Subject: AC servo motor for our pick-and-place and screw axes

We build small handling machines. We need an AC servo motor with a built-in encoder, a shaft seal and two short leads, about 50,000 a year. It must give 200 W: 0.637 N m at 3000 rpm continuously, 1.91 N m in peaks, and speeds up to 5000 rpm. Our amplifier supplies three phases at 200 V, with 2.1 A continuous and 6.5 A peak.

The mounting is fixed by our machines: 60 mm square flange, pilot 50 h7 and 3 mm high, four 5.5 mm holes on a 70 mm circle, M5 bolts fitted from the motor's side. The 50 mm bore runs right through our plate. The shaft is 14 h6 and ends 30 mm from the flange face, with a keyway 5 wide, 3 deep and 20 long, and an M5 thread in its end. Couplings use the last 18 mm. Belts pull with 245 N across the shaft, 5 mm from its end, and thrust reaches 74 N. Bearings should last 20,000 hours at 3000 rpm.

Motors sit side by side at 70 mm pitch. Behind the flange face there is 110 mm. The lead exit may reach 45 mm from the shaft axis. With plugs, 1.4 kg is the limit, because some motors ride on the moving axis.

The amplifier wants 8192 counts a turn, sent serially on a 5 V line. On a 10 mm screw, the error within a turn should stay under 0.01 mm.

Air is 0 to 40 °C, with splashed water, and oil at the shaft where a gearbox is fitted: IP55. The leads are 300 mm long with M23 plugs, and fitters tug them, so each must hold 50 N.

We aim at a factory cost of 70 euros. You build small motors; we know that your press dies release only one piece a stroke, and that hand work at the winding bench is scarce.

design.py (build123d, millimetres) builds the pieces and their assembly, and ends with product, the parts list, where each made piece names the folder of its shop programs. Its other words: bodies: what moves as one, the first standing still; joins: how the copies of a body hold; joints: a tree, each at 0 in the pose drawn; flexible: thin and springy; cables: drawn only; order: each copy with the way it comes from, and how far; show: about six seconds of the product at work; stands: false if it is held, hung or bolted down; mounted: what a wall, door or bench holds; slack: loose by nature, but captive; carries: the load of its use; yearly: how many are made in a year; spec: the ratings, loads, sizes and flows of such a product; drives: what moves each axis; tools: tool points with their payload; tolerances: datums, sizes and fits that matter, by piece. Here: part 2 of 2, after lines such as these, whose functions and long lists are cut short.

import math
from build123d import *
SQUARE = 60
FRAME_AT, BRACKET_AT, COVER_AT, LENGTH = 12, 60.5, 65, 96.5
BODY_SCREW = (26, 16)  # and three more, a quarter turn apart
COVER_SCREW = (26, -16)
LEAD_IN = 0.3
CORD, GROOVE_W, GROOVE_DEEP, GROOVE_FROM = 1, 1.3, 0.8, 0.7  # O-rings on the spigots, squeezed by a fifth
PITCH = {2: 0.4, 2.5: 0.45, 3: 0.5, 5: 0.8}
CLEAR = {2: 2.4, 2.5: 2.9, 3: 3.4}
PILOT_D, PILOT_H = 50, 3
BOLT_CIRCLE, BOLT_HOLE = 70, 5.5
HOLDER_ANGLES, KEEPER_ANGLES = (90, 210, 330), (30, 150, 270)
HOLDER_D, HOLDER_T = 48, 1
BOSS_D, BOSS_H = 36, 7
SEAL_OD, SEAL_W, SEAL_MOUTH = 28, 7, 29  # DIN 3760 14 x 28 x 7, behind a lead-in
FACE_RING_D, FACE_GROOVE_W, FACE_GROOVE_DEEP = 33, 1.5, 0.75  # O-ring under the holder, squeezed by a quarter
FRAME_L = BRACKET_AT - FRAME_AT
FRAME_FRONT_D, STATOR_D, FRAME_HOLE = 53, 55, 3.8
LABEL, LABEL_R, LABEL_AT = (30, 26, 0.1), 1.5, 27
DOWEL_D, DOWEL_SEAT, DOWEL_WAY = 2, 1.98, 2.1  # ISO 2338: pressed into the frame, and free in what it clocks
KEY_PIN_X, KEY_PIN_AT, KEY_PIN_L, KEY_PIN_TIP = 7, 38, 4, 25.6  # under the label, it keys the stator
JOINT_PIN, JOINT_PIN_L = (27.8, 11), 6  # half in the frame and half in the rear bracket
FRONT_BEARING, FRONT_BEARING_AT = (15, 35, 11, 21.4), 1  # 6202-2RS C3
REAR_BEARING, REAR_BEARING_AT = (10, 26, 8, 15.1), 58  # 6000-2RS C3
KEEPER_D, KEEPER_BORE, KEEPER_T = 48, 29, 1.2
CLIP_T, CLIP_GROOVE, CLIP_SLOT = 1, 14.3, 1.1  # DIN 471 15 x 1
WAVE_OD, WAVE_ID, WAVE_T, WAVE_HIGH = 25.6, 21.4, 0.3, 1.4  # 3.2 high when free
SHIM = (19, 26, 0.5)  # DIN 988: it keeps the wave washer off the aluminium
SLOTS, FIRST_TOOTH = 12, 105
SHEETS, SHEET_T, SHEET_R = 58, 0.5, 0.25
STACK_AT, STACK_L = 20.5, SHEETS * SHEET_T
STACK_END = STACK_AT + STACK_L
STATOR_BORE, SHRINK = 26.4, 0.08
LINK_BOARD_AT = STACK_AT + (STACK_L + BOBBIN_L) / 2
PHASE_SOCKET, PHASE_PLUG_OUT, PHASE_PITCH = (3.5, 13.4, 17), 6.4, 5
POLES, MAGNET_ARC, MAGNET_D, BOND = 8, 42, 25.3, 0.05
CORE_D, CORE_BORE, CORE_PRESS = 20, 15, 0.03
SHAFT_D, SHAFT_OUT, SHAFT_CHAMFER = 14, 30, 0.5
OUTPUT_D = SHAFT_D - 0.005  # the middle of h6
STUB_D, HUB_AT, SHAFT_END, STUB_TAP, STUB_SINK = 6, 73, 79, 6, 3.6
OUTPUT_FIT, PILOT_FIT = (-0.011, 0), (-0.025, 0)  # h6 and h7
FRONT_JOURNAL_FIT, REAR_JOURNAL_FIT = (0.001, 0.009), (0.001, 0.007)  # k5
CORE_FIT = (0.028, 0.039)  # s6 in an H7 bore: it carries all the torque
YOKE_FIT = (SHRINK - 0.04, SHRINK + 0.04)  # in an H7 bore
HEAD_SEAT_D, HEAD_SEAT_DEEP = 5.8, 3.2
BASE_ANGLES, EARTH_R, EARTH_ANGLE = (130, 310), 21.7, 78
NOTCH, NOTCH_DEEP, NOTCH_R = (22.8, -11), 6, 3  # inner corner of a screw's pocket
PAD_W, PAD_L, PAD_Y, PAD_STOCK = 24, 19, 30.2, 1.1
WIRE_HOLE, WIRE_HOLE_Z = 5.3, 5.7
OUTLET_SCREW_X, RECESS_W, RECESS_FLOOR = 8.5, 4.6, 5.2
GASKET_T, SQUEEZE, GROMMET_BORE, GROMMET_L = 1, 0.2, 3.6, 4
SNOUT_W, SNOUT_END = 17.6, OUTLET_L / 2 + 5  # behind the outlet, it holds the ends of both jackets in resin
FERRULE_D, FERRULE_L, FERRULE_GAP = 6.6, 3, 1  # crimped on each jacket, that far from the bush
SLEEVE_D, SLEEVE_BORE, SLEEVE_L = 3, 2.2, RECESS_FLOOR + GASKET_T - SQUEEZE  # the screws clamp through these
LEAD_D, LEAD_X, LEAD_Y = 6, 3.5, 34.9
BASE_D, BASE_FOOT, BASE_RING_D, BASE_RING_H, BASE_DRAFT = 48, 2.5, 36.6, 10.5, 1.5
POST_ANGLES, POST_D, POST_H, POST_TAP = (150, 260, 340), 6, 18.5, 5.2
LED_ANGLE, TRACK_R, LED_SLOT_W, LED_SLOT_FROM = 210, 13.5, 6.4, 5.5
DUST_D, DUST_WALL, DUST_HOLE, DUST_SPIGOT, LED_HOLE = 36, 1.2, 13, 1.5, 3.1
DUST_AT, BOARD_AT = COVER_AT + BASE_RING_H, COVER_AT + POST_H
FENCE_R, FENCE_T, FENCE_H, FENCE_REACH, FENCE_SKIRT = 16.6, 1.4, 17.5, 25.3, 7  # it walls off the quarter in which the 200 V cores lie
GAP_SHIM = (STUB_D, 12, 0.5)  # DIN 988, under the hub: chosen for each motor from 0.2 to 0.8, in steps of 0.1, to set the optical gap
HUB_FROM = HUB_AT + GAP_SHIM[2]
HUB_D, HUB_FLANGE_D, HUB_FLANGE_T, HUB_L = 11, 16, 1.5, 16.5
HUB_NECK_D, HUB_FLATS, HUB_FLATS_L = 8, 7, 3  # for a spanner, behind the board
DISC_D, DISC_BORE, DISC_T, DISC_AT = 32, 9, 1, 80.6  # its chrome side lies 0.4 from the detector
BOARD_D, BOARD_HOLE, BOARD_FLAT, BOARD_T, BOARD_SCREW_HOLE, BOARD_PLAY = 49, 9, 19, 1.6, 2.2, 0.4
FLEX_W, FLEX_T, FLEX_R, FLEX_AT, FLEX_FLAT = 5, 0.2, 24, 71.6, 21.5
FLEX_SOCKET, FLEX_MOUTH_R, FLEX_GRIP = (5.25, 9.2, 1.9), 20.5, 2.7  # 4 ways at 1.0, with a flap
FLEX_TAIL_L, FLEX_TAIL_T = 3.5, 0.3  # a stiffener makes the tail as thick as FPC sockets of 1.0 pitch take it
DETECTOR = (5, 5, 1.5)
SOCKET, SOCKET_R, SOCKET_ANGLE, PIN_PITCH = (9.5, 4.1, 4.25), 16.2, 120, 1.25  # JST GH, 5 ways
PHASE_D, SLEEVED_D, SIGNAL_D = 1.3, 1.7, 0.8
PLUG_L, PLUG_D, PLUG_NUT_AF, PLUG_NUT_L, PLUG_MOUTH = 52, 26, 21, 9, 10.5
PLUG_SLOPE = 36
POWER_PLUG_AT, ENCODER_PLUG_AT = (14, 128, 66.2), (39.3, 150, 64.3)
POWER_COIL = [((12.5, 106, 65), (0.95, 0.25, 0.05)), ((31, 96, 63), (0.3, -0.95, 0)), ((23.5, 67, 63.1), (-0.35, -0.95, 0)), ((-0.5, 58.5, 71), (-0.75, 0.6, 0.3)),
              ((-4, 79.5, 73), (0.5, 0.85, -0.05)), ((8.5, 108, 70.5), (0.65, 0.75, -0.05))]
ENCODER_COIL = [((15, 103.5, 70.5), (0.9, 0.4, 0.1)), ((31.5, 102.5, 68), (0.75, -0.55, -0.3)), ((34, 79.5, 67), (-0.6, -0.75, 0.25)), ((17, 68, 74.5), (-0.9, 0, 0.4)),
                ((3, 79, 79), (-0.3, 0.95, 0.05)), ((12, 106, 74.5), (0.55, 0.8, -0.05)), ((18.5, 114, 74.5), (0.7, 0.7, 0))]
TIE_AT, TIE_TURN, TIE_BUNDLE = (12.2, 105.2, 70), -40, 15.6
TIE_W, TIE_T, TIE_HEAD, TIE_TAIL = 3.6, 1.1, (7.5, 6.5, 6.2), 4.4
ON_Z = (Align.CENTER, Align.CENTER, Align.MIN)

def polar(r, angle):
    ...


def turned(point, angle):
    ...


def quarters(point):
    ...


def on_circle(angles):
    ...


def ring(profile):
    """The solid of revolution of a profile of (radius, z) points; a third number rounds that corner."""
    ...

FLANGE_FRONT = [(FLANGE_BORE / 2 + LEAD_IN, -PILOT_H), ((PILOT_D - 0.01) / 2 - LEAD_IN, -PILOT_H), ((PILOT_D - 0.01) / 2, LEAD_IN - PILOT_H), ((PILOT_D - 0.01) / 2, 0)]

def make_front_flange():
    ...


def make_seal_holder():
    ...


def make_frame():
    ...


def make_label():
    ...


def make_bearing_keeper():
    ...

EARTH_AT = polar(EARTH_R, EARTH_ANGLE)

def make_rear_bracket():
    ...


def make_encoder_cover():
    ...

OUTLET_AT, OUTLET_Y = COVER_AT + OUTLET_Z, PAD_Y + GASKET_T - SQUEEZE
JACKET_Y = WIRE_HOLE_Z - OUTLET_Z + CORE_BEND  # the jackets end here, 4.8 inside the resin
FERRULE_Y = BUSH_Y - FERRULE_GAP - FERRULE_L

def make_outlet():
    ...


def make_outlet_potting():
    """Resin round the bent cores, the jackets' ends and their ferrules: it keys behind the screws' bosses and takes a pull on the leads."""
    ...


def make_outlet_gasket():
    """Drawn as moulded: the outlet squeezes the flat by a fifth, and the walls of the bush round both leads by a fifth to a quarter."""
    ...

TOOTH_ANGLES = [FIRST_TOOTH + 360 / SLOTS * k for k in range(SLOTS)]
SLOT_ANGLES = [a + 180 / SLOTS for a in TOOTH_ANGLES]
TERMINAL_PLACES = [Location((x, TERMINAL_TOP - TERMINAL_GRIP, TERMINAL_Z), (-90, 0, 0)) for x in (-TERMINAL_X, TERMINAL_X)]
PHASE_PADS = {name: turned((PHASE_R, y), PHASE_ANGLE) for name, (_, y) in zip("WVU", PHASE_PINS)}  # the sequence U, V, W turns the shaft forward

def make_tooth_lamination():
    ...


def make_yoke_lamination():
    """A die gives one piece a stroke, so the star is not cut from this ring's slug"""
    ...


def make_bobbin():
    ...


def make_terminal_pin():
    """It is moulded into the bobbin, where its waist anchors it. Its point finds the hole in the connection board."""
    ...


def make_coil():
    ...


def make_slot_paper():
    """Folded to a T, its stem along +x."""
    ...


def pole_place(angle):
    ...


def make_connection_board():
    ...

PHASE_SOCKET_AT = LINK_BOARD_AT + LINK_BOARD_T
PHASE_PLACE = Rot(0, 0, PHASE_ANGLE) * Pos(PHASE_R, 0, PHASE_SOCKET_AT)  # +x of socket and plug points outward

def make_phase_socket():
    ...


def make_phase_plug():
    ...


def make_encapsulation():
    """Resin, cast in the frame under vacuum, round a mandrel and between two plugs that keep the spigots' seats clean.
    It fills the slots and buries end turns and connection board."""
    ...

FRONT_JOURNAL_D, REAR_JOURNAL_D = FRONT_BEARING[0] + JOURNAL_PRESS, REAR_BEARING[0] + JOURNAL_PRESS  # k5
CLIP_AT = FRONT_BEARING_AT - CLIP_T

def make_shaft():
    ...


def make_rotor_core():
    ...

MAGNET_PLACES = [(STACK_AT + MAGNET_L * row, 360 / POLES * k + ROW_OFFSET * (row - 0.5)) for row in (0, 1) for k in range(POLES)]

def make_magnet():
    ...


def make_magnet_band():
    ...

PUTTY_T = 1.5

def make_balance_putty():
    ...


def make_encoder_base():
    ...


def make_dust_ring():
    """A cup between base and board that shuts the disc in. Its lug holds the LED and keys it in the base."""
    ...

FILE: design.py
HUB_TOP = DISC_AT - HUB_FROM
HUB_BORE_L = SHAFT_END - HUB_AT + 0.3  # it clears the shaft's end with the thinnest shim too
HUB_OUTSIDE = [(HUB_D / 2 - LEAD_IN, 0), (HUB_D / 2, LEAD_IN), (HUB_D / 2, HUB_TOP - HUB_FLANGE_T), (HUB_FLANGE_D / 2, HUB_TOP - HUB_FLANGE_T), (HUB_FLANGE_D / 2, HUB_TOP)]
HUB_NECK = [(HUB_NECK_D / 2, HUB_TOP), (HUB_NECK_D / 2, HUB_L - LEAD_IN), (HUB_NECK_D / 2 - LEAD_IN, HUB_L)]
HUB_INSIDE = [(CLEAR[3] / 2, HUB_L), (CLEAR[3] / 2, HUB_BORE_L), (STUB_D / 2, HUB_BORE_L), (STUB_D / 2, LEAD_IN), (STUB_D / 2 + LEAD_IN, 0)]


def make_disc_hub():
    """It has no key. With the board fitted and live, a spanner on its flats turns it to the magnets' zero, and holds it while its screw clamps it and the shim against the shaft's shoulder."""
    with BuildPart() as hub:
        add(ring(HUB_OUTSIDE + HUB_NECK + HUB_INSIDE))
        with BuildSketch(Plane.XY.offset(HUB_L)):
            Circle(HUB_NECK_D)
            Rectangle(2 * HUB_NECK_D, HUB_FLATS, mode=Mode.SUBTRACT)
        extrude(amount=-HUB_FLATS_L, mode=Mode.SUBTRACT)
    return hub.part


def make_code_disc():
    """Centred by its track and bonded to the hub's flange with an elastic adhesive; its bore stays 0.5 clear of the neck, which grows more in the heat."""
    with BuildPart() as disc:  # its 2048 chrome lines are too fine to draw
        Cylinder(DISC_D / 2, DISC_T, align=ON_Z)
        Cylinder(DISC_BORE / 2, DISC_T, align=ON_Z, mode=Mode.SUBTRACT)
    return disc.part


def encoder_board_outline():
    """Cut back for the power bay, for the signal plug and for the flexible circuit."""
    with BuildSketch(mode=Mode.PRIVATE) as outline:
        Circle(BOARD_D / 2)
        with Locations((-FENCE_T / 2 - BOARD_PLAY, -FENCE_T - BOARD_PLAY)):
            Rectangle(BOARD_D, BOARD_D, align=Align.MIN, mode=Mode.SUBTRACT)
        Circle(FENCE_R - BOARD_PLAY)
        with Locations(Rot(0, 0, SOCKET_ANGLE) * Pos(BOARD_FLAT, SOCKET[0] / 2 + 1.5)):
            Rectangle(BOARD_D, BOARD_D, align=(Align.MIN, Align.MAX), mode=Mode.SUBTRACT)
        with PolarLocations(FLEX_FLAT, 1, LED_ANGLE):
            Rectangle(BOARD_D, BOARD_D, align=(Align.MIN, Align.CENTER), mode=Mode.SUBTRACT)
        fillet(outline.vertices(), 0.6)
    return outline.sketch


def make_encoder_board():
    with BuildPart() as board:
        with BuildSketch():
            add(encoder_board_outline())
            Circle(BOARD_HOLE / 2, mode=Mode.SUBTRACT)
            with Locations(*on_circle(POST_ANGLES)):
                Circle(BOARD_SCREW_HOLE / 2, mode=Mode.SUBTRACT)
        extrude(amount=BOARD_T)
    return board.part


LED_AT, LED_LEGS = DUST_AT - DUST_SPIGOT - 1, [(0, -1.27), (0, 1.27)]


def make_led():
    with BuildPart() as led:
        Cylinder(1.5, 5.2, align=ON_Z)
        fillet(led.faces().sort_by(Axis.Z)[-1].edges(), 1.4)
        Cylinder(1.9, 1, align=ON_Z)
        with Locations(*[(*p, -1) for p in LED_LEGS]):
            Cylinder(0.25, 2)
    return led.part


def make_flexible_circuit():
    """From the LED's legs out through the base, and round the board's edge into a socket on its back."""
    floor, slot = FLEX_MOUTH_R - FLEX_GRIP, BOARD_AT + BOARD_T + FLEX_SOCKET[2] / 2 - FLEX_AT
    high = slot - (FLEX_TAIL_T - FLEX_T) / 2
    with BuildPart() as flex:
        with BuildSketch(Plane.XZ):
            with BuildLine():
                FilletPolyline((TRACK_R - 1.5, FLEX_T / 2), (FLEX_R, FLEX_T / 2), (FLEX_R, high), (floor + FLEX_T, high), radius=2.5)
                offset(amount=FLEX_T / 2)
            make_face()
            with Locations((floor, slot)):  # tail: its contacts face the board, and the stiffener lies on its back
                Rectangle(FLEX_TAIL_L, FLEX_TAIL_T, align=(Align.MIN, Align.CENTER))
        extrude(amount=FLEX_W / 2, both=True)
        with Locations(*[(TRACK_R + x, y) for x, y in LED_LEGS]):
            Cylinder(0.28, 1, mode=Mode.SUBTRACT)
    return flex.part


def make_flex_socket():
    """Its mouth lies at the origin and faces +x; its flap is drawn shut."""
    with BuildPart() as socket:
        Box(*FLEX_SOCKET, align=(Align.MAX, Align.CENTER, Align.MIN))
        with Locations((0, 0, FLEX_SOCKET[2] / 2)):
            Box(FLEX_GRIP, FLEX_W + 0.1, FLEX_TAIL_T - 0.04, align=(Align.MAX, Align.CENTER, Align.CENTER), mode=Mode.SUBTRACT)
    return socket.part


def make_detector():
    with BuildPart() as chip:
        Box(*DETECTOR, align=(Align.CENTER, Align.CENTER, Align.MAX))
    return chip.part


SOCKET_ROOM = (SOCKET[0] - 1.6, SOCKET[1] - 0.9, SOCKET[2] - 1.2)
SIGNAL_PINS = [(k - 2) * PIN_PITCH for k in range(5)]
BOARD_PLUG_OUT, BOARD_PLUG_GRIP = 2, 0.06


def make_board_socket():
    with BuildPart() as socket:
        Box(*SOCKET, align=ON_Z)
        with Locations((0, SOCKET[1] / 2, SOCKET[2] / 2)):
            Box(*SOCKET_ROOM, align=(Align.CENTER, Align.MAX, Align.CENTER), mode=Mode.SUBTRACT)
            with Locations((0, 0, SOCKET_ROOM[2] / 2)):  # key
                Box(3, SOCKET_ROOM[1], 0.6, align=(Align.CENTER, Align.MAX, Align.CENTER), mode=Mode.SUBTRACT)
    return socket.part


def make_board_plug():
    with BuildPart() as plug:
        with Locations((0, SOCKET[1] / 2, SOCKET[2] / 2)):
            Box(SOCKET_ROOM[0] + BOARD_PLUG_GRIP, *SOCKET_ROOM[1:], align=(Align.CENTER, Align.MAX, Align.CENTER))
            with Locations((0, 0, SOCKET_ROOM[2] / 2)):  # key
                Box(3, SOCKET_ROOM[1], 0.6, align=(Align.CENTER, Align.MAX, Align.CENTER))
            Box(SOCKET[0] - 0.8, BOARD_PLUG_OUT, SOCKET[2] - 0.6, align=(Align.CENTER, Align.MIN, Align.CENTER))
    return plug.part


# ---------------------------------------------------------------- standard parts

def raceway(r, width, play=0):
    crest = r + 0.2
    return [(r, 0), (r, 0.3 * width - play), (crest, 0.3 * width - play), (crest, 0.7 * width + play), (r, 0.7 * width + play), (r, width)]


def make_inner_ring(bore, outside, width, shoulder):
    return ring([(bore / 2 + 0.3, 0), *raceway(shoulder / 2, width), (bore / 2 + 0.3, width), (bore / 2, width - 0.3), (bore / 2, 0.3)])


def make_outer_ring(bore, outside, width, shoulder):
    return ring([(outside / 2 - 0.3, 0), (outside / 2, 0.3), (outside / 2, width - 0.3), (outside / 2 - 0.3, width), *raceway(shoulder / 2 + 0.02, width, 0.02)[::-1]])


def make_shaft_seal():
    """The air side lies on z = 0; the open side with the garter spring faces the gearbox's oil."""
    r, h, w = SHAFT_D / 2, (SEAL_OD - SHAFT_D) / 2, SEAL_W
    case = [(0.93, 0), (1, 0.1), (1, 0.9), (0.93, 1), (0.76, 1), (0.72, 0.95), (0.72, 0.28)]
    lip = [(0.3, 0.28), (0.25, 0.42), (0.3, 0.56), (0.3, 0.76), (0.36, 0.8), (0.36, 0.88), (0.3, 0.95), (0.23, 0.95), (0, 0.72), (0.205, 0.28), (0.22, 0)]
    with BuildPart() as seal:
        add(ring([(r + a * h, b * w) for a, b in case] + [(r + a * w, b * w) for a, b in lip]))
        with Locations((0, 0, 0.66 * w)):
            Torus(r + 0.34 * w, 0.07 * w)
    return seal.part


def make_o_ring(inside):
    with BuildPart() as o_ring:
        Torus((inside + CORD) / 2, CORD / 2)
    return o_ring.part


def make_plain_ring(bore, outside, length):
    with BuildPart() as plain:
        Cylinder(outside / 2, length, align=ON_Z)
        Cylinder(bore / 2, length, align=ON_Z, mode=Mode.SUBTRACT)
    return plain.part


def make_circlip():
    inner, lug, back, wide, gap, hole = CLIP_GROOVE / 2, 3.6, 2.2, 3.4, 3.3, 1.7
    across = (gap + wide) / 2
    with BuildPart() as clip:
        with BuildSketch() as flat:
            with Locations((0, 0.2 * back)):
                Circle(inner + 0.8 * back)
            with Locations((-across, -0.6 * inner), (across, -0.6 * inner)):
                Rectangle(wide, inner + lug, align=(Align.CENTER, Align.MAX))
            Circle(inner + lug, mode=Mode.INTERSECT)
            Circle(inner, mode=Mode.SUBTRACT)
            Rectangle(gap, inner + 2 * lug, align=(Align.CENTER, Align.MAX), mode=Mode.SUBTRACT)
            fillet(flat.vertices(), 0.15 * back)
            down = math.sqrt((inner + lug - hole) ** 2 - across**2)
            with Locations((-across, -down), (across, -down)):
                Circle(hole / 2, mode=Mode.SUBTRACT)
        extrude(amount=CLIP_T)
    return clip.part


def make_wave_washer():
    wave = (WAVE_HIGH - WAVE_T) / 2
    rims = [Edge.make_spline([(*polar(d / 2, a), wave + polar(wave, 3 * a)[0]) for a in range(0, 360, 10)], periodic=True) for d in (WAVE_ID, WAVE_OD)]
    with BuildPart() as washer:
        extrude(Face.make_surface_from_curves(*rims), amount=WAVE_T, dir=(0, 0, 1))
    return washer.part


PAN_HEAD = {2: (4, 1.6), 2.5: (5, 2.1), 3: (5.6, 2.4)}  # ISO 7045
WASHERS = {2: ((5, 0.3), (4.4, 0.5)), 3: ((6, 0.5), (5.5, 0.7))}  # captive plain and spring washer: diameter, thickness


def shank(d, length):
    tip = 0.6 * PITCH[d]
    return [(0, -length), (d / 2 - tip, -length), (d / 2, tip - length), (d / 2, 0)]


def washers_high(d):
    return sum(t for _, t in WASHERS[d])


def make_pan_screw(d, length, captive=False):
    (head, high), under = PAN_HEAD[d], washers_high(d) if captive else 0
    with BuildPart() as screw:
        with Locations((0, 0, under)):
            Cylinder(head / 2, high, align=ON_Z)
        fillet(screw.faces().sort_by(Axis.Z)[-1].edges(), 0.55 * high)
        with BuildSketch(Plane.XZ) as wing:  # cross recess
            with Locations((0, under + high)):
                Trapezoid(0.55 * head, 0.7 * high, 55, rotation=180, align=(Align.CENTER, Align.MIN))
        extrude([wing.sketch.face(), wing.sketch.face().rotate(Axis.Z, 90)], amount=0.06 * head, both=True, mode=Mode.SUBTRACT)
        add(ring([*shank(d, length - under), (0, 0)]))
        if captive:
            (plain, plain_t), (spring, spring_t) = WASHERS[d]
            Cylinder(plain / 2, plain_t, align=ON_Z)
            add(ring([(0, plain_t), (spring / 2 - 0.1, plain_t), (spring / 2, plain_t + 0.1), (spring / 2, under - 0.1), (spring / 2 - 0.3, under), (0, under)]))
    return screw.part


def make_socket_screw(length):
    with BuildPart() as screw:  # ISO 4762 M3
        add(ring([*shank(3, length), (2.75, 0), (2.75, 2.7), (2.5, 3), (0, 3)]))
        with BuildSketch(Plane.XY.offset(3)):
            RegularPolygon(1.25, 6, major_radius=False)
        extrude(amount=-1.6, mode=Mode.SUBTRACT)
    return screw.part


def make_dowel(length):
    with BuildPart() as dowel:
        Cylinder(DOWEL_D / 2, length, align=ON_Z)
        chamfer(dowel.edges().filter_by(GeomType.CIRCLE), 0.15)
    return dowel.part


LUG_D, LUG_HOLE, LUG_T, LUG_NECK, LUG_BEND = 5.7, 3.2, 0.75, 2.2, 3.6
BARREL_D, BARREL_FROM, BARREL_L = 3.3, 3.2, 4.8


def make_earth_lug():
    with BuildPart() as lug:
        with BuildSketch():
            Circle(LUG_D / 2)
            Rectangle(LUG_BEND, LUG_NECK, align=(Align.MIN, Align.CENTER))
            Circle(LUG_HOLE / 2, mode=Mode.SUBTRACT)
        extrude(amount=LUG_T)
        with Locations((LUG_BEND - 0.1, 0)):
            Box(LUG_T, LUG_NECK, BARREL_FROM + 0.5, align=(Align.MIN, Align.CENTER, Align.MIN))
        with BuildSketch(Plane.XY.offset(BARREL_FROM)):
            with Locations((LUG_BEND + BARREL_D / 2, 0)):
                Circle(BARREL_D / 2)
                Circle(BARREL_D / 2 - LUG_T, mode=Mode.SUBTRACT)
        extrude(amount=BARREL_L)
    return lug.part


def make_plug_shell():
    """From the back nut at z = 0 to the mouth."""
    r, nut = PLUG_D / 2, PLUG_NUT_AF / 2
    with BuildPart() as shell:
        with BuildSketch() as hexagon:
            RegularPolygon(nut, 6, major_radius=False, rotation=20)
            fillet(hexagon.vertices(), 7)
        extrude(amount=PLUG_NUT_L)
        chamfer(shell.faces().sort_by(Axis.Z)[0].edges(), 0.6)
        add(ring([(0, PLUG_NUT_L), (r - 2.2, PLUG_NUT_L), (r - 1.2, PLUG_NUT_L + 1), (r - 1.2, 21), (r - 0.8, 22), (r - 0.2, 23), (r, PLUG_L - 10), (r - 1.5, PLUG_L - 9),
                  (r - 1.5, PLUG_L - 0.6), (r - 2.1, PLUG_L), (0, PLUG_L)]))  # grip sleeve, and the M23 x 1 thread for the mating nut
        add(ring([(0, 0), (PLUG_MOUTH / 2, 0), (PLUG_MOUTH / 2, 2), (8, 2), (8, PLUG_L - 14), (10, PLUG_L - 14), (10, PLUG_L), (0, PLUG_L)]), mode=Mode.SUBTRACT)
    return shell.part


PLUG_CLAMP_L = 30


def make_plug_insert(pins, pin_d, pin_r):
    """Cable clamp and contact carrier."""
    with BuildPart() as insert:
        add(ring([(PLUG_MOUTH / 2 - 0.3, 2), (8, 2), (8, PLUG_L - 14), (0, PLUG_L - 14), (0, PLUG_CLAMP_L), (LEAD_D / 2, PLUG_CLAMP_L), (LEAD_D / 2, 4.5)]))
        with Locations((0, 0, PLUG_L - 14)):
            with PolarLocations(pin_r, pins):
                Cylinder(pin_d / 2, 9, align=ON_Z)
    return insert.part


def make_cable_tie():
    """Drawn round four strands of the coiled leads, its head and the stub of its tail up."""
    r = TIE_BUNDLE / 2
    with BuildPart() as tie:
        with BuildSketch(Plane.XZ):
            Circle(r + TIE_T)
            with Locations((r, 0)):
                Rectangle(TIE_T, r + TIE_HEAD[2] + TIE_TAIL, align=Align.MIN)
            with Locations((0, r)):
                Rectangle(r, TIE_T, align=Align.MIN)
            Circle(r, mode=Mode.SUBTRACT)
        extrude(amount=TIE_W / 2, both=True)
        fillet(tie.faces().sort_by(Axis.Z)[-1].edges().filter_by(Axis.X), 0.45 * TIE_W)  # rounded tip
        with BuildSketch(Plane.XY.offset(r)):
            with Locations((r - TIE_T / 2, 0)):
                RectangleRounded(*TIE_HEAD[:2], 1)
        extrude(amount=TIE_HEAD[2])
    return tie.part


# ---------------------------------------------------------------- places

MOTOR = Plane((0, 0, SQUARE / 2), x_dir=(-1, 0, 0), z_dir=(0, 1, 0))  # the motor lies on the floor, its shaft toward -y
FLIP = Rot(180, 0, 0)


def at(z, xy=(0, 0), turn=0):
    return MOTOR.location * Pos(*xy, z) * Rot(0, 0, turn)


def on_top(z, y, x=0):
    """Standing on the motor's upper side."""
    return Pos(x, z, SQUARE / 2 + y)


def point(x, y, z):
    return [round(v, 3) for v in MOTOR.from_local_coords((x, y, z))]


def way(x, y, z):
    return [round(-x, 4), round(z, 4), round(y, 4)]


PLUG_WAY = (0.11, *polar(1, -PLUG_SLOPE))
POWER_PLUG, ENCODER_PLUG = (Plane(p, x_dir=Vector(PLUG_WAY).cross(Vector(0, 0, 1)), z_dir=PLUG_WAY) for p in (POWER_PLUG_AT, ENCODER_PLUG_AT))
O_RING_FROM = GROOVE_FROM + GROOVE_W / 2
LUG_TURN = EARTH_ANGLE - 90
SOCKET_PLACE = Rot(0, 0, SOCKET_ANGLE - 90) * Pos(0, SOCKET_R, BOARD_AT + BOARD_T)

if __name__ == "__main__":
    tooth_sheet, yoke_sheet, bobbin, coil, magnet, putty = make_tooth_lamination(), make_yoke_lamination(), make_bobbin(), make_coil(), make_magnet(), make_balance_putty()
    holder_screw, keeper_screw, base_screw, board_screw = make_pan_screw(2, 6, True), make_pan_screw(2.5, 6), make_pan_screw(2.5, 8), make_pan_screw(2, 6)
    body_screw, cover_screw, outlet_screw, rear_o_ring, plug_shell = make_socket_screw(55), make_pan_screw(3, 35, True), make_pan_screw(2, 10), make_o_ring(STATOR_D - 2 * GROOVE_DEEP), make_plug_shell()
    sleeve, ferrule, terminal, paper = make_plain_ring(SLEEVE_BORE, SLEEVE_D, SLEEVE_L), make_plain_ring(LEAD_D, FERRULE_D, FERRULE_L), make_terminal_pin(), make_slot_paper()
    assembly = Compound(children=[
        at(FRAME_AT) * make_frame(),  # Frame-1
        at(0) * make_front_flange(),  # Front flange-1
        at(BRACKET_AT) * make_rear_bracket(),  # Rear bracket-1
        at(COVER_AT) * make_encoder_cover(),  # Encoder cover-1
        at(-PILOT_H) * make_seal_holder(),  # Seal holder-1
        at(SEAL_W - BOSS_H - PILOT_H) * FLIP * make_shaft_seal(),  # Shaft seal-1
        *[at(-PILOT_H - HOLDER_T, p) * FLIP * holder_screw for p in on_circle(HOLDER_ANGLES)],  # Holder screw
        on_top(LABEL_AT, SQUARE / 2) * make_label(),  # Rating label-1
        on_top(KEY_PIN_AT, KEY_PIN_TIP, -KEY_PIN_X) * make_dowel(KEY_PIN_L),  # Key pin-1
        at(BRACKET_AT - JOINT_PIN_L / 2, JOINT_PIN) * make_dowel(JOINT_PIN_L),  # Joint pin-1
        at(FRAME_AT + O_RING_FROM) * make_o_ring(FRAME_FRONT_D - 2 * GROOVE_DEEP),  # Front O-ring-1
        at(FACE_GROOVE_DEEP / 2 - PILOT_H) * make_o_ring(FACE_RING_D),  # Holder O-ring-1
        *[at(z) * rear_o_ring for z in (BRACKET_AT - O_RING_FROM, COVER_AT + O_RING_FROM)],  # Rear O-ring
        *[at(COVER_AT - HEAD_SEAT_DEEP, p) * body_screw for p in quarters(BODY_SCREW)],  # Body screw
        *[at(LENGTH - NOTCH_DEEP, p) * cover_screw for p in quarters(COVER_SCREW)],  # Cover screw
        at(FRONT_BEARING_AT) * make_outer_ring(*FRONT_BEARING),  # Front bearing outer ring-1
        at(FRONT_BEARING_AT) * make_inner_ring(*FRONT_BEARING),  # Front bearing inner ring-1
        at(REAR_BEARING_AT) * make_outer_ring(*REAR_BEARING),  # Rear bearing outer ring-1
        at(REAR_BEARING_AT) * make_inner_ring(*REAR_BEARING),  # Rear bearing inner ring-1
        at(FRAME_AT) * make_bearing_keeper(),  # Bearing keeper-1
        *[at(FRAME_AT + KEEPER_T, p) * keeper_screw for p in on_circle(KEEPER_ANGLES)],  # Keeper screw
        at(CLIP_AT) * make_circlip(),  # Circlip-1
        at(REAR_BEARING_AT + REAR_BEARING[2]) * make_wave_washer(),  # Wave washer-1
        at(REAR_BEARING_AT + REAR_BEARING[2] + WAVE_HIGH) * make_plain_ring(*SHIM),  # Shim-1
        at(0) * make_shaft(),  # Shaft-1
        at(STACK_AT) * make_rotor_core(),  # Rotor core-1
        *[at(z, turn=a) * magnet for z, a in MAGNET_PLACES],  # Magnet
        at(STACK_AT) * make_magnet_band(),  # Magnet band-1
        *[at(z, turn=180) * putty for z in (STACK_AT - PUTTY_T, STACK_END)],  # Balance putty
        *[at(STACK_AT + SHEET_T * k) * tooth_sheet for k in range(SHEETS)],  # Tooth lamination
        *[at(STACK_AT + SHEET_T * k) * yoke_sheet for k in range(SHEETS)],  # Yoke lamination
        *[at(0) * pole_place(a) * bobbin for a in TOOTH_ANGLES],  # Bobbin
        *[at(0) * pole_place(a) * coil for a in TOOTH_ANGLES],  # Coil
        *[at(0) * pole_place(a) * p * terminal for a in TOOTH_ANGLES for p in TERMINAL_PLACES],  # Terminal pin
        *[at(STACK_AT + STACK_L / 2, turn=a) * paper for a in SLOT_ANGLES],  # Slot paper
        at(LINK_BOARD_AT) * make_connection_board(),  # Connection board-1
        at(0) * make_encapsulation(),  # Encapsulation-1
        at(0) * PHASE_PLACE * make_phase_socket(),  # Phase socket-1
        at(0) * PHASE_PLACE * make_phase_plug(),  # Phase plug-1
        at(COVER_AT, EARTH_AT, LUG_TURN) * make_earth_lug(),  # Earth tag-1
        at(COVER_AT + LUG_T, EARTH_AT) * make_pan_screw(3, 8, True),  # Earth screw-1
        at(COVER_AT) * make_encoder_base(),  # Encoder base-1
        *[at(COVER_AT + BASE_FOOT, p) * base_screw for p in on_circle(BASE_ANGLES)],  # Base screw
        at(DUST_AT) * make_dust_ring(),  # Dust ring-1
        at(LED_AT, polar(TRACK_R, LED_ANGLE), LED_ANGLE) * make_led(),  # Encoder LED-1
        at(FLEX_AT, turn=LED_ANGLE) * make_flexible_circuit(),  # Flexible circuit-1
        at(HUB_AT) * make_plain_ring(*GAP_SHIM),  # Gap shim-1
        at(HUB_FROM) * make_disc_hub(),  # Disc hub-1
        at(DISC_AT) * make_code_disc(),  # Code disc-1
        at(HUB_FROM + HUB_L) * make_socket_screw(16),  # Hub screw-1
        at(BOARD_AT) * make_encoder_board(),  # Encoder board-1
        at(BOARD_AT, polar(TRACK_R, LED_ANGLE), LED_ANGLE) * make_detector(),  # Photodetector-1
        at(0) * SOCKET_PLACE * make_board_socket(),  # Board socket-1
        at(0) * SOCKET_PLACE * make_board_plug(),  # Board plug-1
        at(BOARD_AT + BOARD_T, polar(FLEX_MOUTH_R, LED_ANGLE), LED_ANGLE) * make_flex_socket(),  # Flex socket-1
        *[at(BOARD_AT + BOARD_T, p) * board_screw for p in on_circle(POST_ANGLES)],  # Board screw
        on_top(OUTLET_AT, PAD_Y) * make_outlet_gasket(),  # Outlet gasket-1
        on_top(OUTLET_AT, OUTLET_Y) * make_outlet(),  # Lead outlet-1
        on_top(OUTLET_AT, OUTLET_Y) * make_outlet_potting(),  # Outlet potting-1
        *[at(OUTLET_AT + FERRULE_Y, (x, LEAD_Y)) * ferrule for x in (-LEAD_X, LEAD_X)],  # Lead ferrule
        *[on_top(OUTLET_AT, PAD_Y, x) * sleeve for x in (-OUTLET_SCREW_X, OUTLET_SCREW_X)],  # Outlet sleeve
        *[on_top(OUTLET_AT, OUTLET_Y + RECESS_FLOOR, x) * outlet_screw for x in (-OUTLET_SCREW_X, OUTLET_SCREW_X)],  # Outlet screw
        POWER_PLUG.location * plug_shell,  # Power plug shell-1
        POWER_PLUG.location * make_plug_insert(6, 2, 5),  # Power plug insert-1
        ENCODER_PLUG.location * plug_shell,  # Encoder plug shell-1
        ENCODER_PLUG.location * make_plug_insert(17, 1, 6.5),  # Encoder plug insert-1
        Location(TIE_AT, (0, 0, TIE_TURN)) * make_cable_tie(),  # Cable tie-1
    ])


# ---------------------------------------------------------------- product

def copies(name, count):
    return [f"{name}-{k + 1}" for k in range(count)]


def made(name, material, finish):
    return {name: {"folder": name.lower().replace(" ", "_"), "material": material, "finish": finish}}


def sems(d, length):
    return {"bought": f"SEMS pan head screw M{d}x{length}, cross recess, with captive spring and plain washer", "material": "steel", "finish": "brass",
            "threads": [{"male": True, "d": d, "pitch": PITCH[d], "from": [0, 0, 0], "to": [0, 0, washers_high(d) - length]}]}


PLUGS = {"power plug": POWER_PLUG, "encoder plug": ENCODER_PLUG}


def in_plug(plug, z):
    return [round(v, 3) for v in PLUGS[plug].from_local_coords((0, 0, z))]


def cable(d, finish, *stations, plug=None):
    end = [[plug, in_plug(plug, z), list(PLUG_WAY)] for z in (0, PLUG_CLAMP_L) if plug]
    return {"d": d, "finish": finish, "through": [["housing", list(p), list(heading)] for p, heading in stations] + end}


JACKET_END = OUTLET_AT + JACKET_Y
BACK, FRONT, UP, DOWN = [0, 1, 0], [0, -1, 0], [0, 0, 1], [0, 0, -1]


def out_of_outlet(x):
    return [(point(x, LEAD_Y, z), BACK) for z in (JACKET_END, OUTLET_AT + SNOUT_END)]


def down_through_cover(x, across, along):
    """A core from its jacket's end down through the cover's wall."""
    return [(point(x + across, LEAD_Y - along, JACKET_END), FRONT), (point(x + across, PAD_Y, COVER_AT + WIRE_HOLE_Z + along), DOWN),
            (point(x + across, PAD_Y - GROMMET_L, COVER_AT + WIRE_HOLE_Z + along), DOWN)]


def in_bay(r, angle, z, along, back):
    """A station on a circle about the shaft; its heading has a part anticlockwise along the circle and a part toward the rear."""
    return point(*polar(r, angle), z), way(*polar(along, angle + 90), back)


# The phase cores lie in one arch each, so that the cover can be drawn back 30 mm to reach both plugs. The earth core is the longest:
# with the plugs out, the cover tips up on it and frees its screw.
LANE_Y, LANE_AT, ARCH_AT = 21.3, 76.7, 81.5
PLUG_TOP = PHASE_SOCKET_AT + PHASE_SOCKET[2] + PHASE_PLUG_OUT


def phase_core(name, finish, across, along, lane, crown_r):
    """Bare through the outlet, and sleeved from the grommet to the plug."""
    wall, pad = down_through_cover(LEAD_X, across, along), PHASE_PADS[name]
    ends = [math.degrees(math.atan2(y, x)) for x, y in (lane, pad)]
    crown = in_bay(crown_r, sum(ends) / 2, ARCH_AT + math.dist(lane, pad) / 2, -1, 0)
    arch = [(point(*lane, LANE_AT), BACK), (point(*lane, ARCH_AT), BACK), crown, (point(*pad, ARCH_AT), FRONT), (point(*pad, PLUG_TOP), FRONT)]
    return [cable(PHASE_D, finish, *wall), cable(SLEEVED_D, finish, wall[-1], *arch)]


def earth_core(across, along):
    loop = [in_bay(22.5, 78, 75.8, -0.1, 1), in_bay(23.4, 62, 83.5, -0.75, 0.65), in_bay(23.8, 33, 89.5, -1, 0), in_bay(23.8, 21, 84.8, 0, -1), in_bay(23.8, 33, 80.4, 1, 0), in_bay(23.6, 50, 80.2, 1, -0.1)]
    return cable(PHASE_D, "#8fbf2a plastic", *down_through_cover(LEAD_X, across, along), *loop, *[(point(*BARREL_AT, COVER_AT + BARREL_FROM + z), FRONT) for z in (BARREL_L, 0)])


def signal_core(pin, finish, across, along):
    mouth, high = SOCKET_R + SOCKET[1] / 2 + BOARD_PLUG_OUT, BOARD_AT + BOARD_T + SOCKET[2] / 2
    turn = [(point(*turned((mouth + 3, -pin), SOCKET_ANGLE), high - 3), BACK), (point(*turned((mouth, -pin), SOCKET_ANGLE), high), way(*polar(-1, SOCKET_ANGLE), 0))]
    return cable(SIGNAL_D, finish, *down_through_cover(-LEAD_X, across, along), (point(-LEAD_X - 1 + across * 1.4, LANE_Y + 1.5 * along, LANE_AT - 1), way(-0.5, -0.15, 0.85)), *turn)


BARREL_AT = [a + b for a, b in zip(EARTH_AT, polar(LUG_BEND + BARREL_D / 2, LUG_TURN))]
TEETH, YOKES, MAGNETS = copies("Tooth lamination", SHEETS), copies("Yoke lamination", SHEETS), copies("Magnet", len(MAGNET_PLACES))
TERMINALS, PAPERS, FERRULES = copies("Terminal pin", 2 * SLOTS), copies("Slot paper", SLOTS), copies("Lead ferrule", 2)
BOBBINS, COILS = copies("Bobbin", SLOTS), copies("Coil", SLOTS)
POWER_PLUG_NAME = "circular power plug M23, 6 pins, 630 V 20 A, with cable clamp"
ENCODER_PLUG_NAME = "circular signal plug M23, 17 pins, 125 V 7 A, with cable clamp"
BEHIND = 290


def put(*names, **how):
    return {"put": list(names), **how}


def slide(names, source, travel):
    return {"put": [names] if isinstance(names, str) else names, "from": source, "travel": travel}


def group(name, *steps):
    return {"group": name, "steps": list(steps)}


def seat_limits(drawn, nominal, fit, z):
    return {"at": [0, -drawn / 2, z], "size": [round(nominal + deviation - drawn, 3) for deviation in fit]}


def bore_limits(d, z):
    return {"at": [0, -d / 2, z], "size": "H7"}


product = {
    "name": "AC servo motor, 200 W, 200 V, 3000 rpm, 60 mm flange, with shaft seal and 13-bit encoder",
    "yearly": 50000,
    "pieces": {
        **made("Frame", "aluminium 6063-T6", "black paint"),
        **made("Front flange", "aluminium A380", "aluminium"),
        **made("Rear bracket", "aluminium A380", "black paint"),
        **made("Encoder cover", "aluminium A380", "black paint"),
        **made("Seal holder", "aluminium 6061-T6", "bright aluminium"),
        **made("Rating label", "PET", "silver plastic"),
        **made("Bearing keeper", "structural steel S355", "zinc steel"),
        **made("Shaft", "steel C45", "steel"),
        **made("Rotor core", "free-cutting steel 11SMnPb30", "steel"),
        **made("Tooth lamination", "electrical steel M400-50A", "steel"),
        **made("Yoke lamination", "electrical steel M400-50A", "steel"),
        **made("Bobbin", "PBT-GF30 V0", "white plastic"),
        **made("Connection board", "FR4", "green"),
        **made("Encoder base", "aluminium A380", "aluminium"),
        **made("Dust ring", "PBT-GF30 V0", "black plastic"),
        **made("Disc hub", "aluminium 6061-T6", "aluminium"),
        **made("Encoder board", "FR4", "green"),
        **made("Outlet gasket", "rubber NBR", "black rubber"),
        **made("Lead outlet", "PBT-GF30 V0", "black plastic"),
        "Coil": {"bought": "enamelled copper wire 0.425 mm, grade 2, class F, 4.6 m: 58 turns, 0.55 ohm, 2.1 A", "material": "copper", "finish": "copper", "grams": 6},
        "Terminal pin": {"bought": "coil former terminal pin 0.8 x 5, for moulding in, tinned", "material": "brass, tinned", "finish": "tinned", "grams": 0.02},
        "Slot paper": {"bought": "aramid insulating paper 0.08, class H, cut and folded", "material": "aramid paper", "finish": "#e6dcc0 plastic", "grams": 0.06},
        "Encapsulation": {"bought": "epoxy casting resin, class F", "material": "epoxy resin", "finish": "clear", "grams": 25},

        "Magnet": {"bought": "arc magnet NdFeB N48SH, 25.3 x 20 x 14.5, 42 degrees, nickel-plated", "material": "neodymium", "finish": "nickel", "grams": 2.4},
        "Magnet band": {"bought": "glass banding tape, resin-impregnated", "material": "glass fibre tape", "finish": "#d8c88a plastic", "grams": 0.9},
        "Balance putty": {"bought": "two-part epoxy balancing putty", "material": "epoxy resin", "finish": "blue plastic", "grams": 0.04},
        "Front bearing outer ring": {"bought": "BEARING 6202"},  # both bearings are ordered sealed and with C3 clearance, which outlasts the journals' fit
        "Front bearing inner ring": {"bought": "BEARING 6202"},
        "Rear bearing outer ring": {"bought": "BEARING 6000"},
        "Rear bearing inner ring": {"bought": "BEARING 6000"},
        "Circlip": {"bought": "shaft circlip DIN 471 15 x 1, groove 14.3 x 1.1", "material": "spring steel", "finish": "blackened spring steel", "grams": 0.718},
        "Wave washer": {"bought": "wave spring washer for bearing 6000, 25.6 x 21.4 x 0.3, 40 N", "material": "spring steel", "finish": "bright steel", "grams": 0.365, "flexible": True},
        "Shaft seal": {"bought": "rotary shaft seal 14 x 28 x 7, type A, fkm", "material": "rubber", "finish": "black rubber", "grams": 7.5},  # fluoro rubber, for 5000 rpm
        "Shim": {"bought": "shim ring DIN 988 19 x 26 x 0.5", "material": "steel", "finish": "bright steel", "grams": 0.97},
        "Gap shim": {"bought": "shim ring 6 x 12 x 0.5, steel, DIN 988", "material": "steel", "finish": "bright steel", "grams": 0.333},
        "Key pin": {"bought": f"ISO2338 {DOWEL_D}x{KEY_PIN_L}"},
        "Joint pin": {"bought": f"ISO2338 {DOWEL_D}x{JOINT_PIN_L}"},
        "Holder O-ring": {"bought": "ORING 33x1"},
        "Front O-ring": {"bought": "ORING 51x1"},  # this and the next are fitted with grease, and drawn stretched onto their grooves
        "Rear O-ring": {"bought": "ORING 53x1"},
        # Screws without a spring washer or a patch are set with thread-locking compound, which is not listed as a join
        "Holder screw": {**sems(2, 6), "grams": 0.3},
        "Earth screw": {**sems(3, 8), "grams": 1},
        "Keeper screw": {"bought": "ISO7045 M2.5x6"},
        "Body screw": {"bought": "ISO4762 M3x55"},
        "Cover screw": {**sems(3, 35), "finish": "blackened steel", "grams": 2.3},
        "Base screw": {"bought": "ISO7045 M2.5x8"},
        "Hub screw": {"bought": "socket head cap screw M3x16 with locking adhesive patch to DIN 267-27", "material": "steel", "finish": "bright steel", "grams": 1.2,
                      "threads": [{"male": True, "d": 3, "pitch": PITCH[3], "from": [0, 0, 0], "to": [0, 0, -16]}]},  # the shaft reverses
        "Board screw": {"bought": "ISO7045 M2x6"},
        "Outlet screw": {"bought": "ISO7045 M2x10"},
        "Outlet sleeve": {"bought": "round spacer M2 x 6, bore 2.2, outside 3, brass", "material": "brass", "finish": "brass", "grams": 0.17},
        "Outlet potting": {"bought": "epoxy potting resin", "material": "epoxy resin", "finish": "black plastic", "grams": 1.1},
        "Lead ferrule": {"bought": "crimp ferrule for 6 mm cable, 3 long, brass", "material": "brass", "finish": "brass", "grams": 0.15},
        "Phase socket": {"bought": "raised board socket with latch, 3 poles, 5.0 pitch, keyed, 250 V 8 A, UL 1977", "material": "nylon V0, brass contacts", "finish": "black plastic", "grams": 1.2},
        "Phase plug": {"bought": "crimp cable plug with latch, 3 poles, 5.0 pitch, keyed, 250 V 8 A, UL 1977", "material": "nylon V0, brass contacts", "finish": "white plastic", "grams": 0.8},
        "Earth tag": {"bought": "bare crimp ring terminal M3, 0.5-1.5 mm2, barrel bent up 90 deg", "material": "copper, tinned", "finish": "tinned", "grams": 0.42},
        "Encoder LED": {"bought": "infrared LED 3 mm, 850 nm, 1.5 V 20 mA, collimated, rated to 125 C", "material": "epoxy", "finish": "clear", "grams": 0.1},
        "Flexible circuit": {"bought": f"flexible jumper, polyimide, 2 tracks, tail stiffened to {FLEX_TAIL_T}", "material": "polyimide and copper", "finish": "#d9821e plastic", "grams": 0.06, "flexible": True},
        "Flex socket": {"bought": "FPC socket with locking flap, 4 ways, 1.0 pitch, 50 V 1 A, rated to 105 C", "material": "nylon", "finish": "white plastic", "grams": 0.15},
        "Code disc": {"bought": "code disc, chrome on glass, 32 x 9 x 1, 2048 lines, index and commutation tracks", "material": "glass", "finish": "chrome", "grams": 1.9},
        "Photodetector": {"bought": "phased-array photodetector chip, 5 V 10 mA, outputs A B Z U V W, rated to 125 C", "material": "silicon in epoxy", "finish": "dark grey plastic", "grams": 0.1},
        "Board socket": {"bought": "board socket JST GH, 5 ways, 50 V 1 A, rated to 105 C", "material": "nylon", "finish": "orange plastic", "grams": 0.2},
        "Board plug": {"bought": "crimp plug JST GH, 5 ways, 50 V 1 A, keyed, rated to 105 C", "material": "nylon", "finish": "white plastic", "grams": 0.1},
        "Power plug shell": {"bought": POWER_PLUG_NAME, "material": "zinc, sheathed in nylon", "finish": "#3a3836 plastic", "grams": 42},
        "Power plug insert": {"bought": POWER_PLUG_NAME, "material": "nylon, brass pins", "finish": "#5f7a4a plastic", "grams": 10},
        "Encoder plug shell": {"bought": ENCODER_PLUG_NAME, "material": "zinc, sheathed in nylon", "finish": "#3a3836 plastic", "grams": 42},
        "Encoder plug insert": {"bought": ENCODER_PLUG_NAME, "material": "nylon, brass pins", "finish": "#5f7a4a plastic", "grams": 10},
        "Cable tie": {"bought": "black nylon tie, 3.6 wide", "material": "pa66", "finish": "black plastic", "grams": 0.6},
    },
    "bodies": {
        "housing": ["Frame-1"],
        "rotor": ["Shaft-1", "Rotor core-1", *MAGNETS, "Magnet band-1", *copies("Balance putty", 2), "Front bearing inner ring-1", "Rear bearing inner ring-1", "Circlip-1", "Gap shim-1", "Disc hub-1", "Code disc-1", "Hub screw-1"],
        "power plug": ["Power plug shell-1", "Power plug insert-1"],
        "encoder plug": ["Encoder plug shell-1", "Encoder plug insert-1"],
    },
    "joins": [
        *[[a, b, "glue"] for stack in (TEETH, YOKES) for a, b in zip(stack, stack[1:])],  # the sheets' own bonding varnish, baked once a stack
        *[[tooth, yoke, "press"] for tooth, yoke in zip(TEETH, YOKES)],  # the star drops into the yoke at 150 C
        *[[yoke, "Frame-1", "press"] for yoke in YOKES],  # shrunk in
        *[[c, b, "linked"] for c, b in zip(COILS, BOBBINS)],
        *[[t, other, how] for k, t in enumerate(TERMINALS) for other, how in ((BOBBINS[k // 2], "overmould"), (COILS[k // 2], "solder"), ("Connection board-1", "solder"))],
        *[["Encapsulation-1", other, "glue"] for other in ("Frame-1", "Connection board-1", "Phase socket-1", *BOBBINS, *COILS, *PAPERS)],
        ["Phase socket-1", "Connection board-1", "solder"],
        ["Phase plug-1", "Phase socket-1", "snap"],
        ["Key pin-1", "Frame-1", "press"],
        ["Joint pin-1", "Frame-1", "press"],
        *[["Outlet potting-1", other, "glue"] for other in ("Lead outlet-1", *FERRULES)],
        ["Rotor core-1", "Shaft-1", "press"],
        *[[m, other, "glue"] for m in MAGNETS for other in ("Rotor core-1", "Magnet band-1")],
        *[[p, m, "glue"] for p, m in zip(copies("Balance putty", 2), MAGNETS[POLES // 2::POLES])],
        ["Front bearing inner ring-1", "Shaft-1", "press"],
        ["Rear bearing inner ring-1", "Shaft-1", "press"],
        ["Circlip-1", "Shaft-1", "snap"],
        ["Shaft seal-1", "Seal holder-1", "press"],
        ["Rating label-1", "Frame-1", "glue"],
        ["Code disc-1", "Disc hub-1", "glue"],
        ["Dust ring-1", "Encoder base-1", "glue"],
        ["Encoder LED-1", "Dust ring-1", "glue"],
        ["Flexible circuit-1", "Encoder LED-1", "solder"],
        ["Flexible circuit-1", "Flex socket-1", "clamp"],
        ["Flex socket-1", "Encoder board-1", "solder"],
        ["Photodetector-1", "Encoder board-1", "solder"],
        ["Board socket-1", "Encoder board-1", "solder"],
        ["Board plug-1", "Board socket-1", "press"],
    ],
    "tolerances": {
        "Shaft": {"features": [seat_limits(OUTPUT_D, SHAFT_D, OUTPUT_FIT, -SHAFT_OUT / 2),
                               seat_limits(FRONT_JOURNAL_D, FRONT_BEARING[0], FRONT_JOURNAL_FIT, FRONT_BEARING_AT + FRONT_BEARING[2] / 2),
                               seat_limits(CORE_BORE + CORE_PRESS, CORE_BORE, CORE_FIT, STACK_AT + STACK_L / 2),
                               seat_limits(REAR_JOURNAL_D, REAR_BEARING[0], REAR_JOURNAL_FIT, REAR_BEARING_AT + REAR_BEARING[2] / 2)]},
        "Rotor core": {"features": [bore_limits(CORE_BORE, STACK_L / 2)]},
        "Front flange": {"features": [seat_limits(2 * FLANGE_FRONT[-1][0], PILOT_D, PILOT_FIT, -PILOT_H / 2)]},
        "Frame": {"features": [bore_limits(STATOR_D, FRAME_L / 2)]},
        "Yoke lamination": {"features": [seat_limits(STATOR_D + SHRINK, STATOR_D, YOKE_FIT, SHEET_T / 2)]},
    },
    "joints": [{"name": "shaft", "type": "hinge", "on": "housing", "moves": "rotor", "at": point(0, 0, 0), "axis": FRONT},  # forward is anticlockwise, seen from the load
               *[{"name": plug, "type": "ball", "on": "housing", "moves": plug, "at": in_plug(plug, 0), "axis": list(PLUG_WAY), "slack": True} for plug in PLUGS]],
    # With hot magnets the winding gives 0.71 N m at 2.1 A and 2.0 N m at 6.5 A, and needs 160 V at peak torque and 5000 rpm.
    "drives": [{"joint": "shaft", "by": ["Coil-1", "Magnet-1"], "rated": 0.637, "peak": 1.91, "speed": 5000 * 6, "brake": False}],
    # Supply, from the amplifier, which also holds the fuses, the current and overload limits and the stop circuit, and shorts the phases to brake:
    #   three phases, 200 V, 2.1 A rated, 6.5 A peak: power plug, cores U, V, W of 0.5 mm2 (in silicone sleeves, behind the dust ring's fence), phase plug and socket, connection board, four coils in series a phase, star point
    #   earth: power plug, green-yellow core, crimped in a ring terminal under its own screw in the rear bracket; the joint faces are bare
    #   5 V, 60 mA: encoder plug, red and black cores, encoder board; from there the LED through the flex socket and the flexible circuit
    #   position data, RS-485: line driver on the encoder board, blue and white cores, encoder plug; the shield ends on the fifth way
    "cables": [
        cable(LEAD_D, "black rubber", *out_of_outlet(LEAD_X), *POWER_COIL, plug="power plug"),
        cable(LEAD_D, "black rubber", *out_of_outlet(-LEAD_X), *ENCODER_COIL, plug="encoder plug"),
        *phase_core("W", "blue plastic", -0.75, -0.75, (2.2, 19.2), 19.6),
        *phase_core("V", "white plastic", 0.75, -0.75, (4.4, 19.2), 19.6),
        *phase_core("U", "red plastic", -0.75, 0.75, (2.2, 21), 21.6),
        earth_core(0.75, 0.75),
        *[signal_core(x, finish, across, along) for x, finish, across, along in zip(
            SIGNAL_PINS, ("grey plastic", "white plastic", "blue plastic", "black plastic", "red plastic"), (-1.2, -0.6, 0, 0.6, 1.2), (0.4, -0.4, 0.4, -0.4, 0.4))],
    ],
    "order": [
        group("teeth", put(TEETH[0]), *[slide(t, BACK, 2) for t in TEETH[1:]],
              *[step for k, (b, c, a) in enumerate(zip(BOBBINS, COILS, TOOTH_ANGLES))
                for step in (group(f"pole {k + 1}", put(*TERMINALS[2 * k:2 * k + 2]), put(b, in_place="poured"), put(c, in_place="wound")),  # the bobbin is moulded round its pins
                             slide(f"@pole {k + 1}", way(*polar(1, a), 0), 14))],
              *[slide(p, way(*polar(1, a), 0), 14) for p, a in zip(PAPERS, SLOT_ANGLES)]),
        group("links", put("Connection board-1"), slide("Phase socket-1", BACK, 5)),
        group("stator", put(YOKES[0]), *[slide(y, BACK, 2) for y in YOKES[1:]], slide("@teeth", BACK, 45), slide("@links", BACK, 5)),
        group("wound frame", put("Frame-1"), slide("Key pin-1", UP, 8), slide("@stator", BACK, 50), put("Encapsulation-1", in_place="poured"), slide("Joint pin-1", BACK, 8)),
        group("rotor", put("Shaft-1"), slide("Rotor core-1", BACK, 60), *[slide(m, way(*polar(1, a), 0), 5) for m, (_, a) in zip(MAGNETS, MAGNET_PLACES)],
              put("Magnet band-1", in_place="wound"), slide("Balance putty-1", way(-1, 0, 0), 5), slide("Balance putty-2", way(-1, 0, 0), 5),
              slide(["Front bearing inner ring-1", "Front bearing outer ring-1"], FRONT, 45), slide("Circlip-1", FRONT, 35),
              slide(["Rear bearing inner ring-1", "Rear bearing outer ring-1"], BACK, 25)),
        put("Front flange-1"),
        slide("Front O-ring-1", BACK, 5),
        slide("@rotor", BACK, 60),
        slide("Bearing keeper-1", BACK, 70),
        slide(copies("Keeper screw", 3), BACK, 10),
        slide("@wound frame", BACK, 150),
        group("bracket", put("Rear bracket-1"), slide("Rear O-ring-1", FRONT, 5), slide("Rear O-ring-2", BACK, 5), slide("Shim-1", FRONT, 12), slide("Wave washer-1", FRONT, 18)),
        slide("@bracket", BACK, BEHIND),
        slide(copies("Body screw", 4), BACK, BEHIND + 25),
        slide("Encoder base-1", BACK, BEHIND + 35),
        slide(copies("Base screw", 2), BACK, BEHIND + 50),
        group("light", put("Dust ring-1"), slide("Encoder LED-1", FRONT, 6), slide("Flexible circuit-1", FRONT, 14)),
        slide("@light", BACK, BEHIND + 65),
        slide("Gap shim-1", BACK, BEHIND + 80),  # chosen after gauging shoulder to posts, hub to disc and board to detector
        group("disc", put("Disc hub-1"), slide("Code disc-1", BACK, 4)),
        slide("@disc", BACK, BEHIND + 85),
        group("board", put("Encoder board-1"), slide("Photodetector-1", FRONT, 3), slide(["Board socket-1", "Flex socket-1"], BACK, 3)),
        slide("@board", BACK, BEHIND + 110),  # the flexible circuit is held aside, and then laid into its socket
        slide(copies("Board screw", 3), BACK, BEHIND + 122),
        slide("Hub screw-1", BACK, BEHIND + 135),  # direct current in two phases holds the rotor at its zero, and the hub is turned until the board shows it
        # The leads come with the cover. They are threaded through the bush, get their ferrules, and are potted with the outlet upside down
        # in a clamp; then their cores get sleeves, both inner plugs and the earth terminal
        group("outlet", put("Lead outlet-1"), slide(FERRULES, DOWN, 10), slide("Outlet gasket-1", DOWN, 10), put("Outlet potting-1", in_place="poured")),
        group("cover", put("Encoder cover-1"), slide("@outlet", UP, 22), slide(copies("Outlet sleeve", 2), UP, 34), slide(copies("Outlet screw", 2), UP, 45)),
        slide("Earth tag-1", BACK, BEHIND + 140),
        slide("Earth screw-1", BACK, BEHIND + 150),
        slide("Phase plug-1", BACK, 35),
        slide("Board plug-1", way(*polar(1, SOCKET_ANGLE), 0), 6),
        slide("@cover", BACK, BEHIND + 170),
        slide(copies("Cover screw", 4), BACK, BEHIND + 210),
        slide("Holder O-ring-1", FRONT, 14),
        group("seal", put("Seal holder-1"), slide("Shaft seal-1", FRONT, 8)),
        slide("@seal", FRONT, 32),  # over a sleeve that covers the keyway
        slide(copies("Holder screw", 3), FRONT, 45),
        slide("Rating label-1", UP, 3),
        slide(["Power plug shell-1", "Power plug insert-1"], list(PLUG_WAY), 110),
        slide(["Encoder plug shell-1", "Encoder plug insert-1"], list(PLUG_WAY), 110),
        put("Cable tie-1", in_place="tied"),
    ],
    "show": [{"move": {"shaft": 90}, "seconds": 0.8}, {"move": {"shaft": 270}, "seconds": 0.8}, {"move": {"shaft": -90}, "seconds": 1.2},
             {"move": {"shaft": 990}, "seconds": 2.2, "steady": True}, {"move": {"shaft": 1080}, "seconds": 1}],
    "stands": False,
    "mounted": ["Front flange-1"],
    "tools": [{"on": "Shaft-1", "at": point(0, 0, -SHAFT_OUT + 5), "payload_kg": 25}],
    "carries": [{"on": ["Shaft-1"], "newtons": 245}],
    "spec": {
        "grams": 1200,
        "volts": 200, "watts": 200, "ip": 55,
        "mates": [["Front flange-1", f"PCD {BOLT_CIRCLE}"], ["Shaft-1", "M5"]],
        "loads": [{"on": "Shaft-1", "newtons": 245, "way": DOWN, "at": point(0, 0, -SHAFT_OUT + 5)}, {"on": "Shaft-1", "newtons": 74, "way": BACK, "at": point(0, 0, -SHAFT_OUT)},
                  {"joint": "shaft", "newton_metres": 1.91}],
    },
}
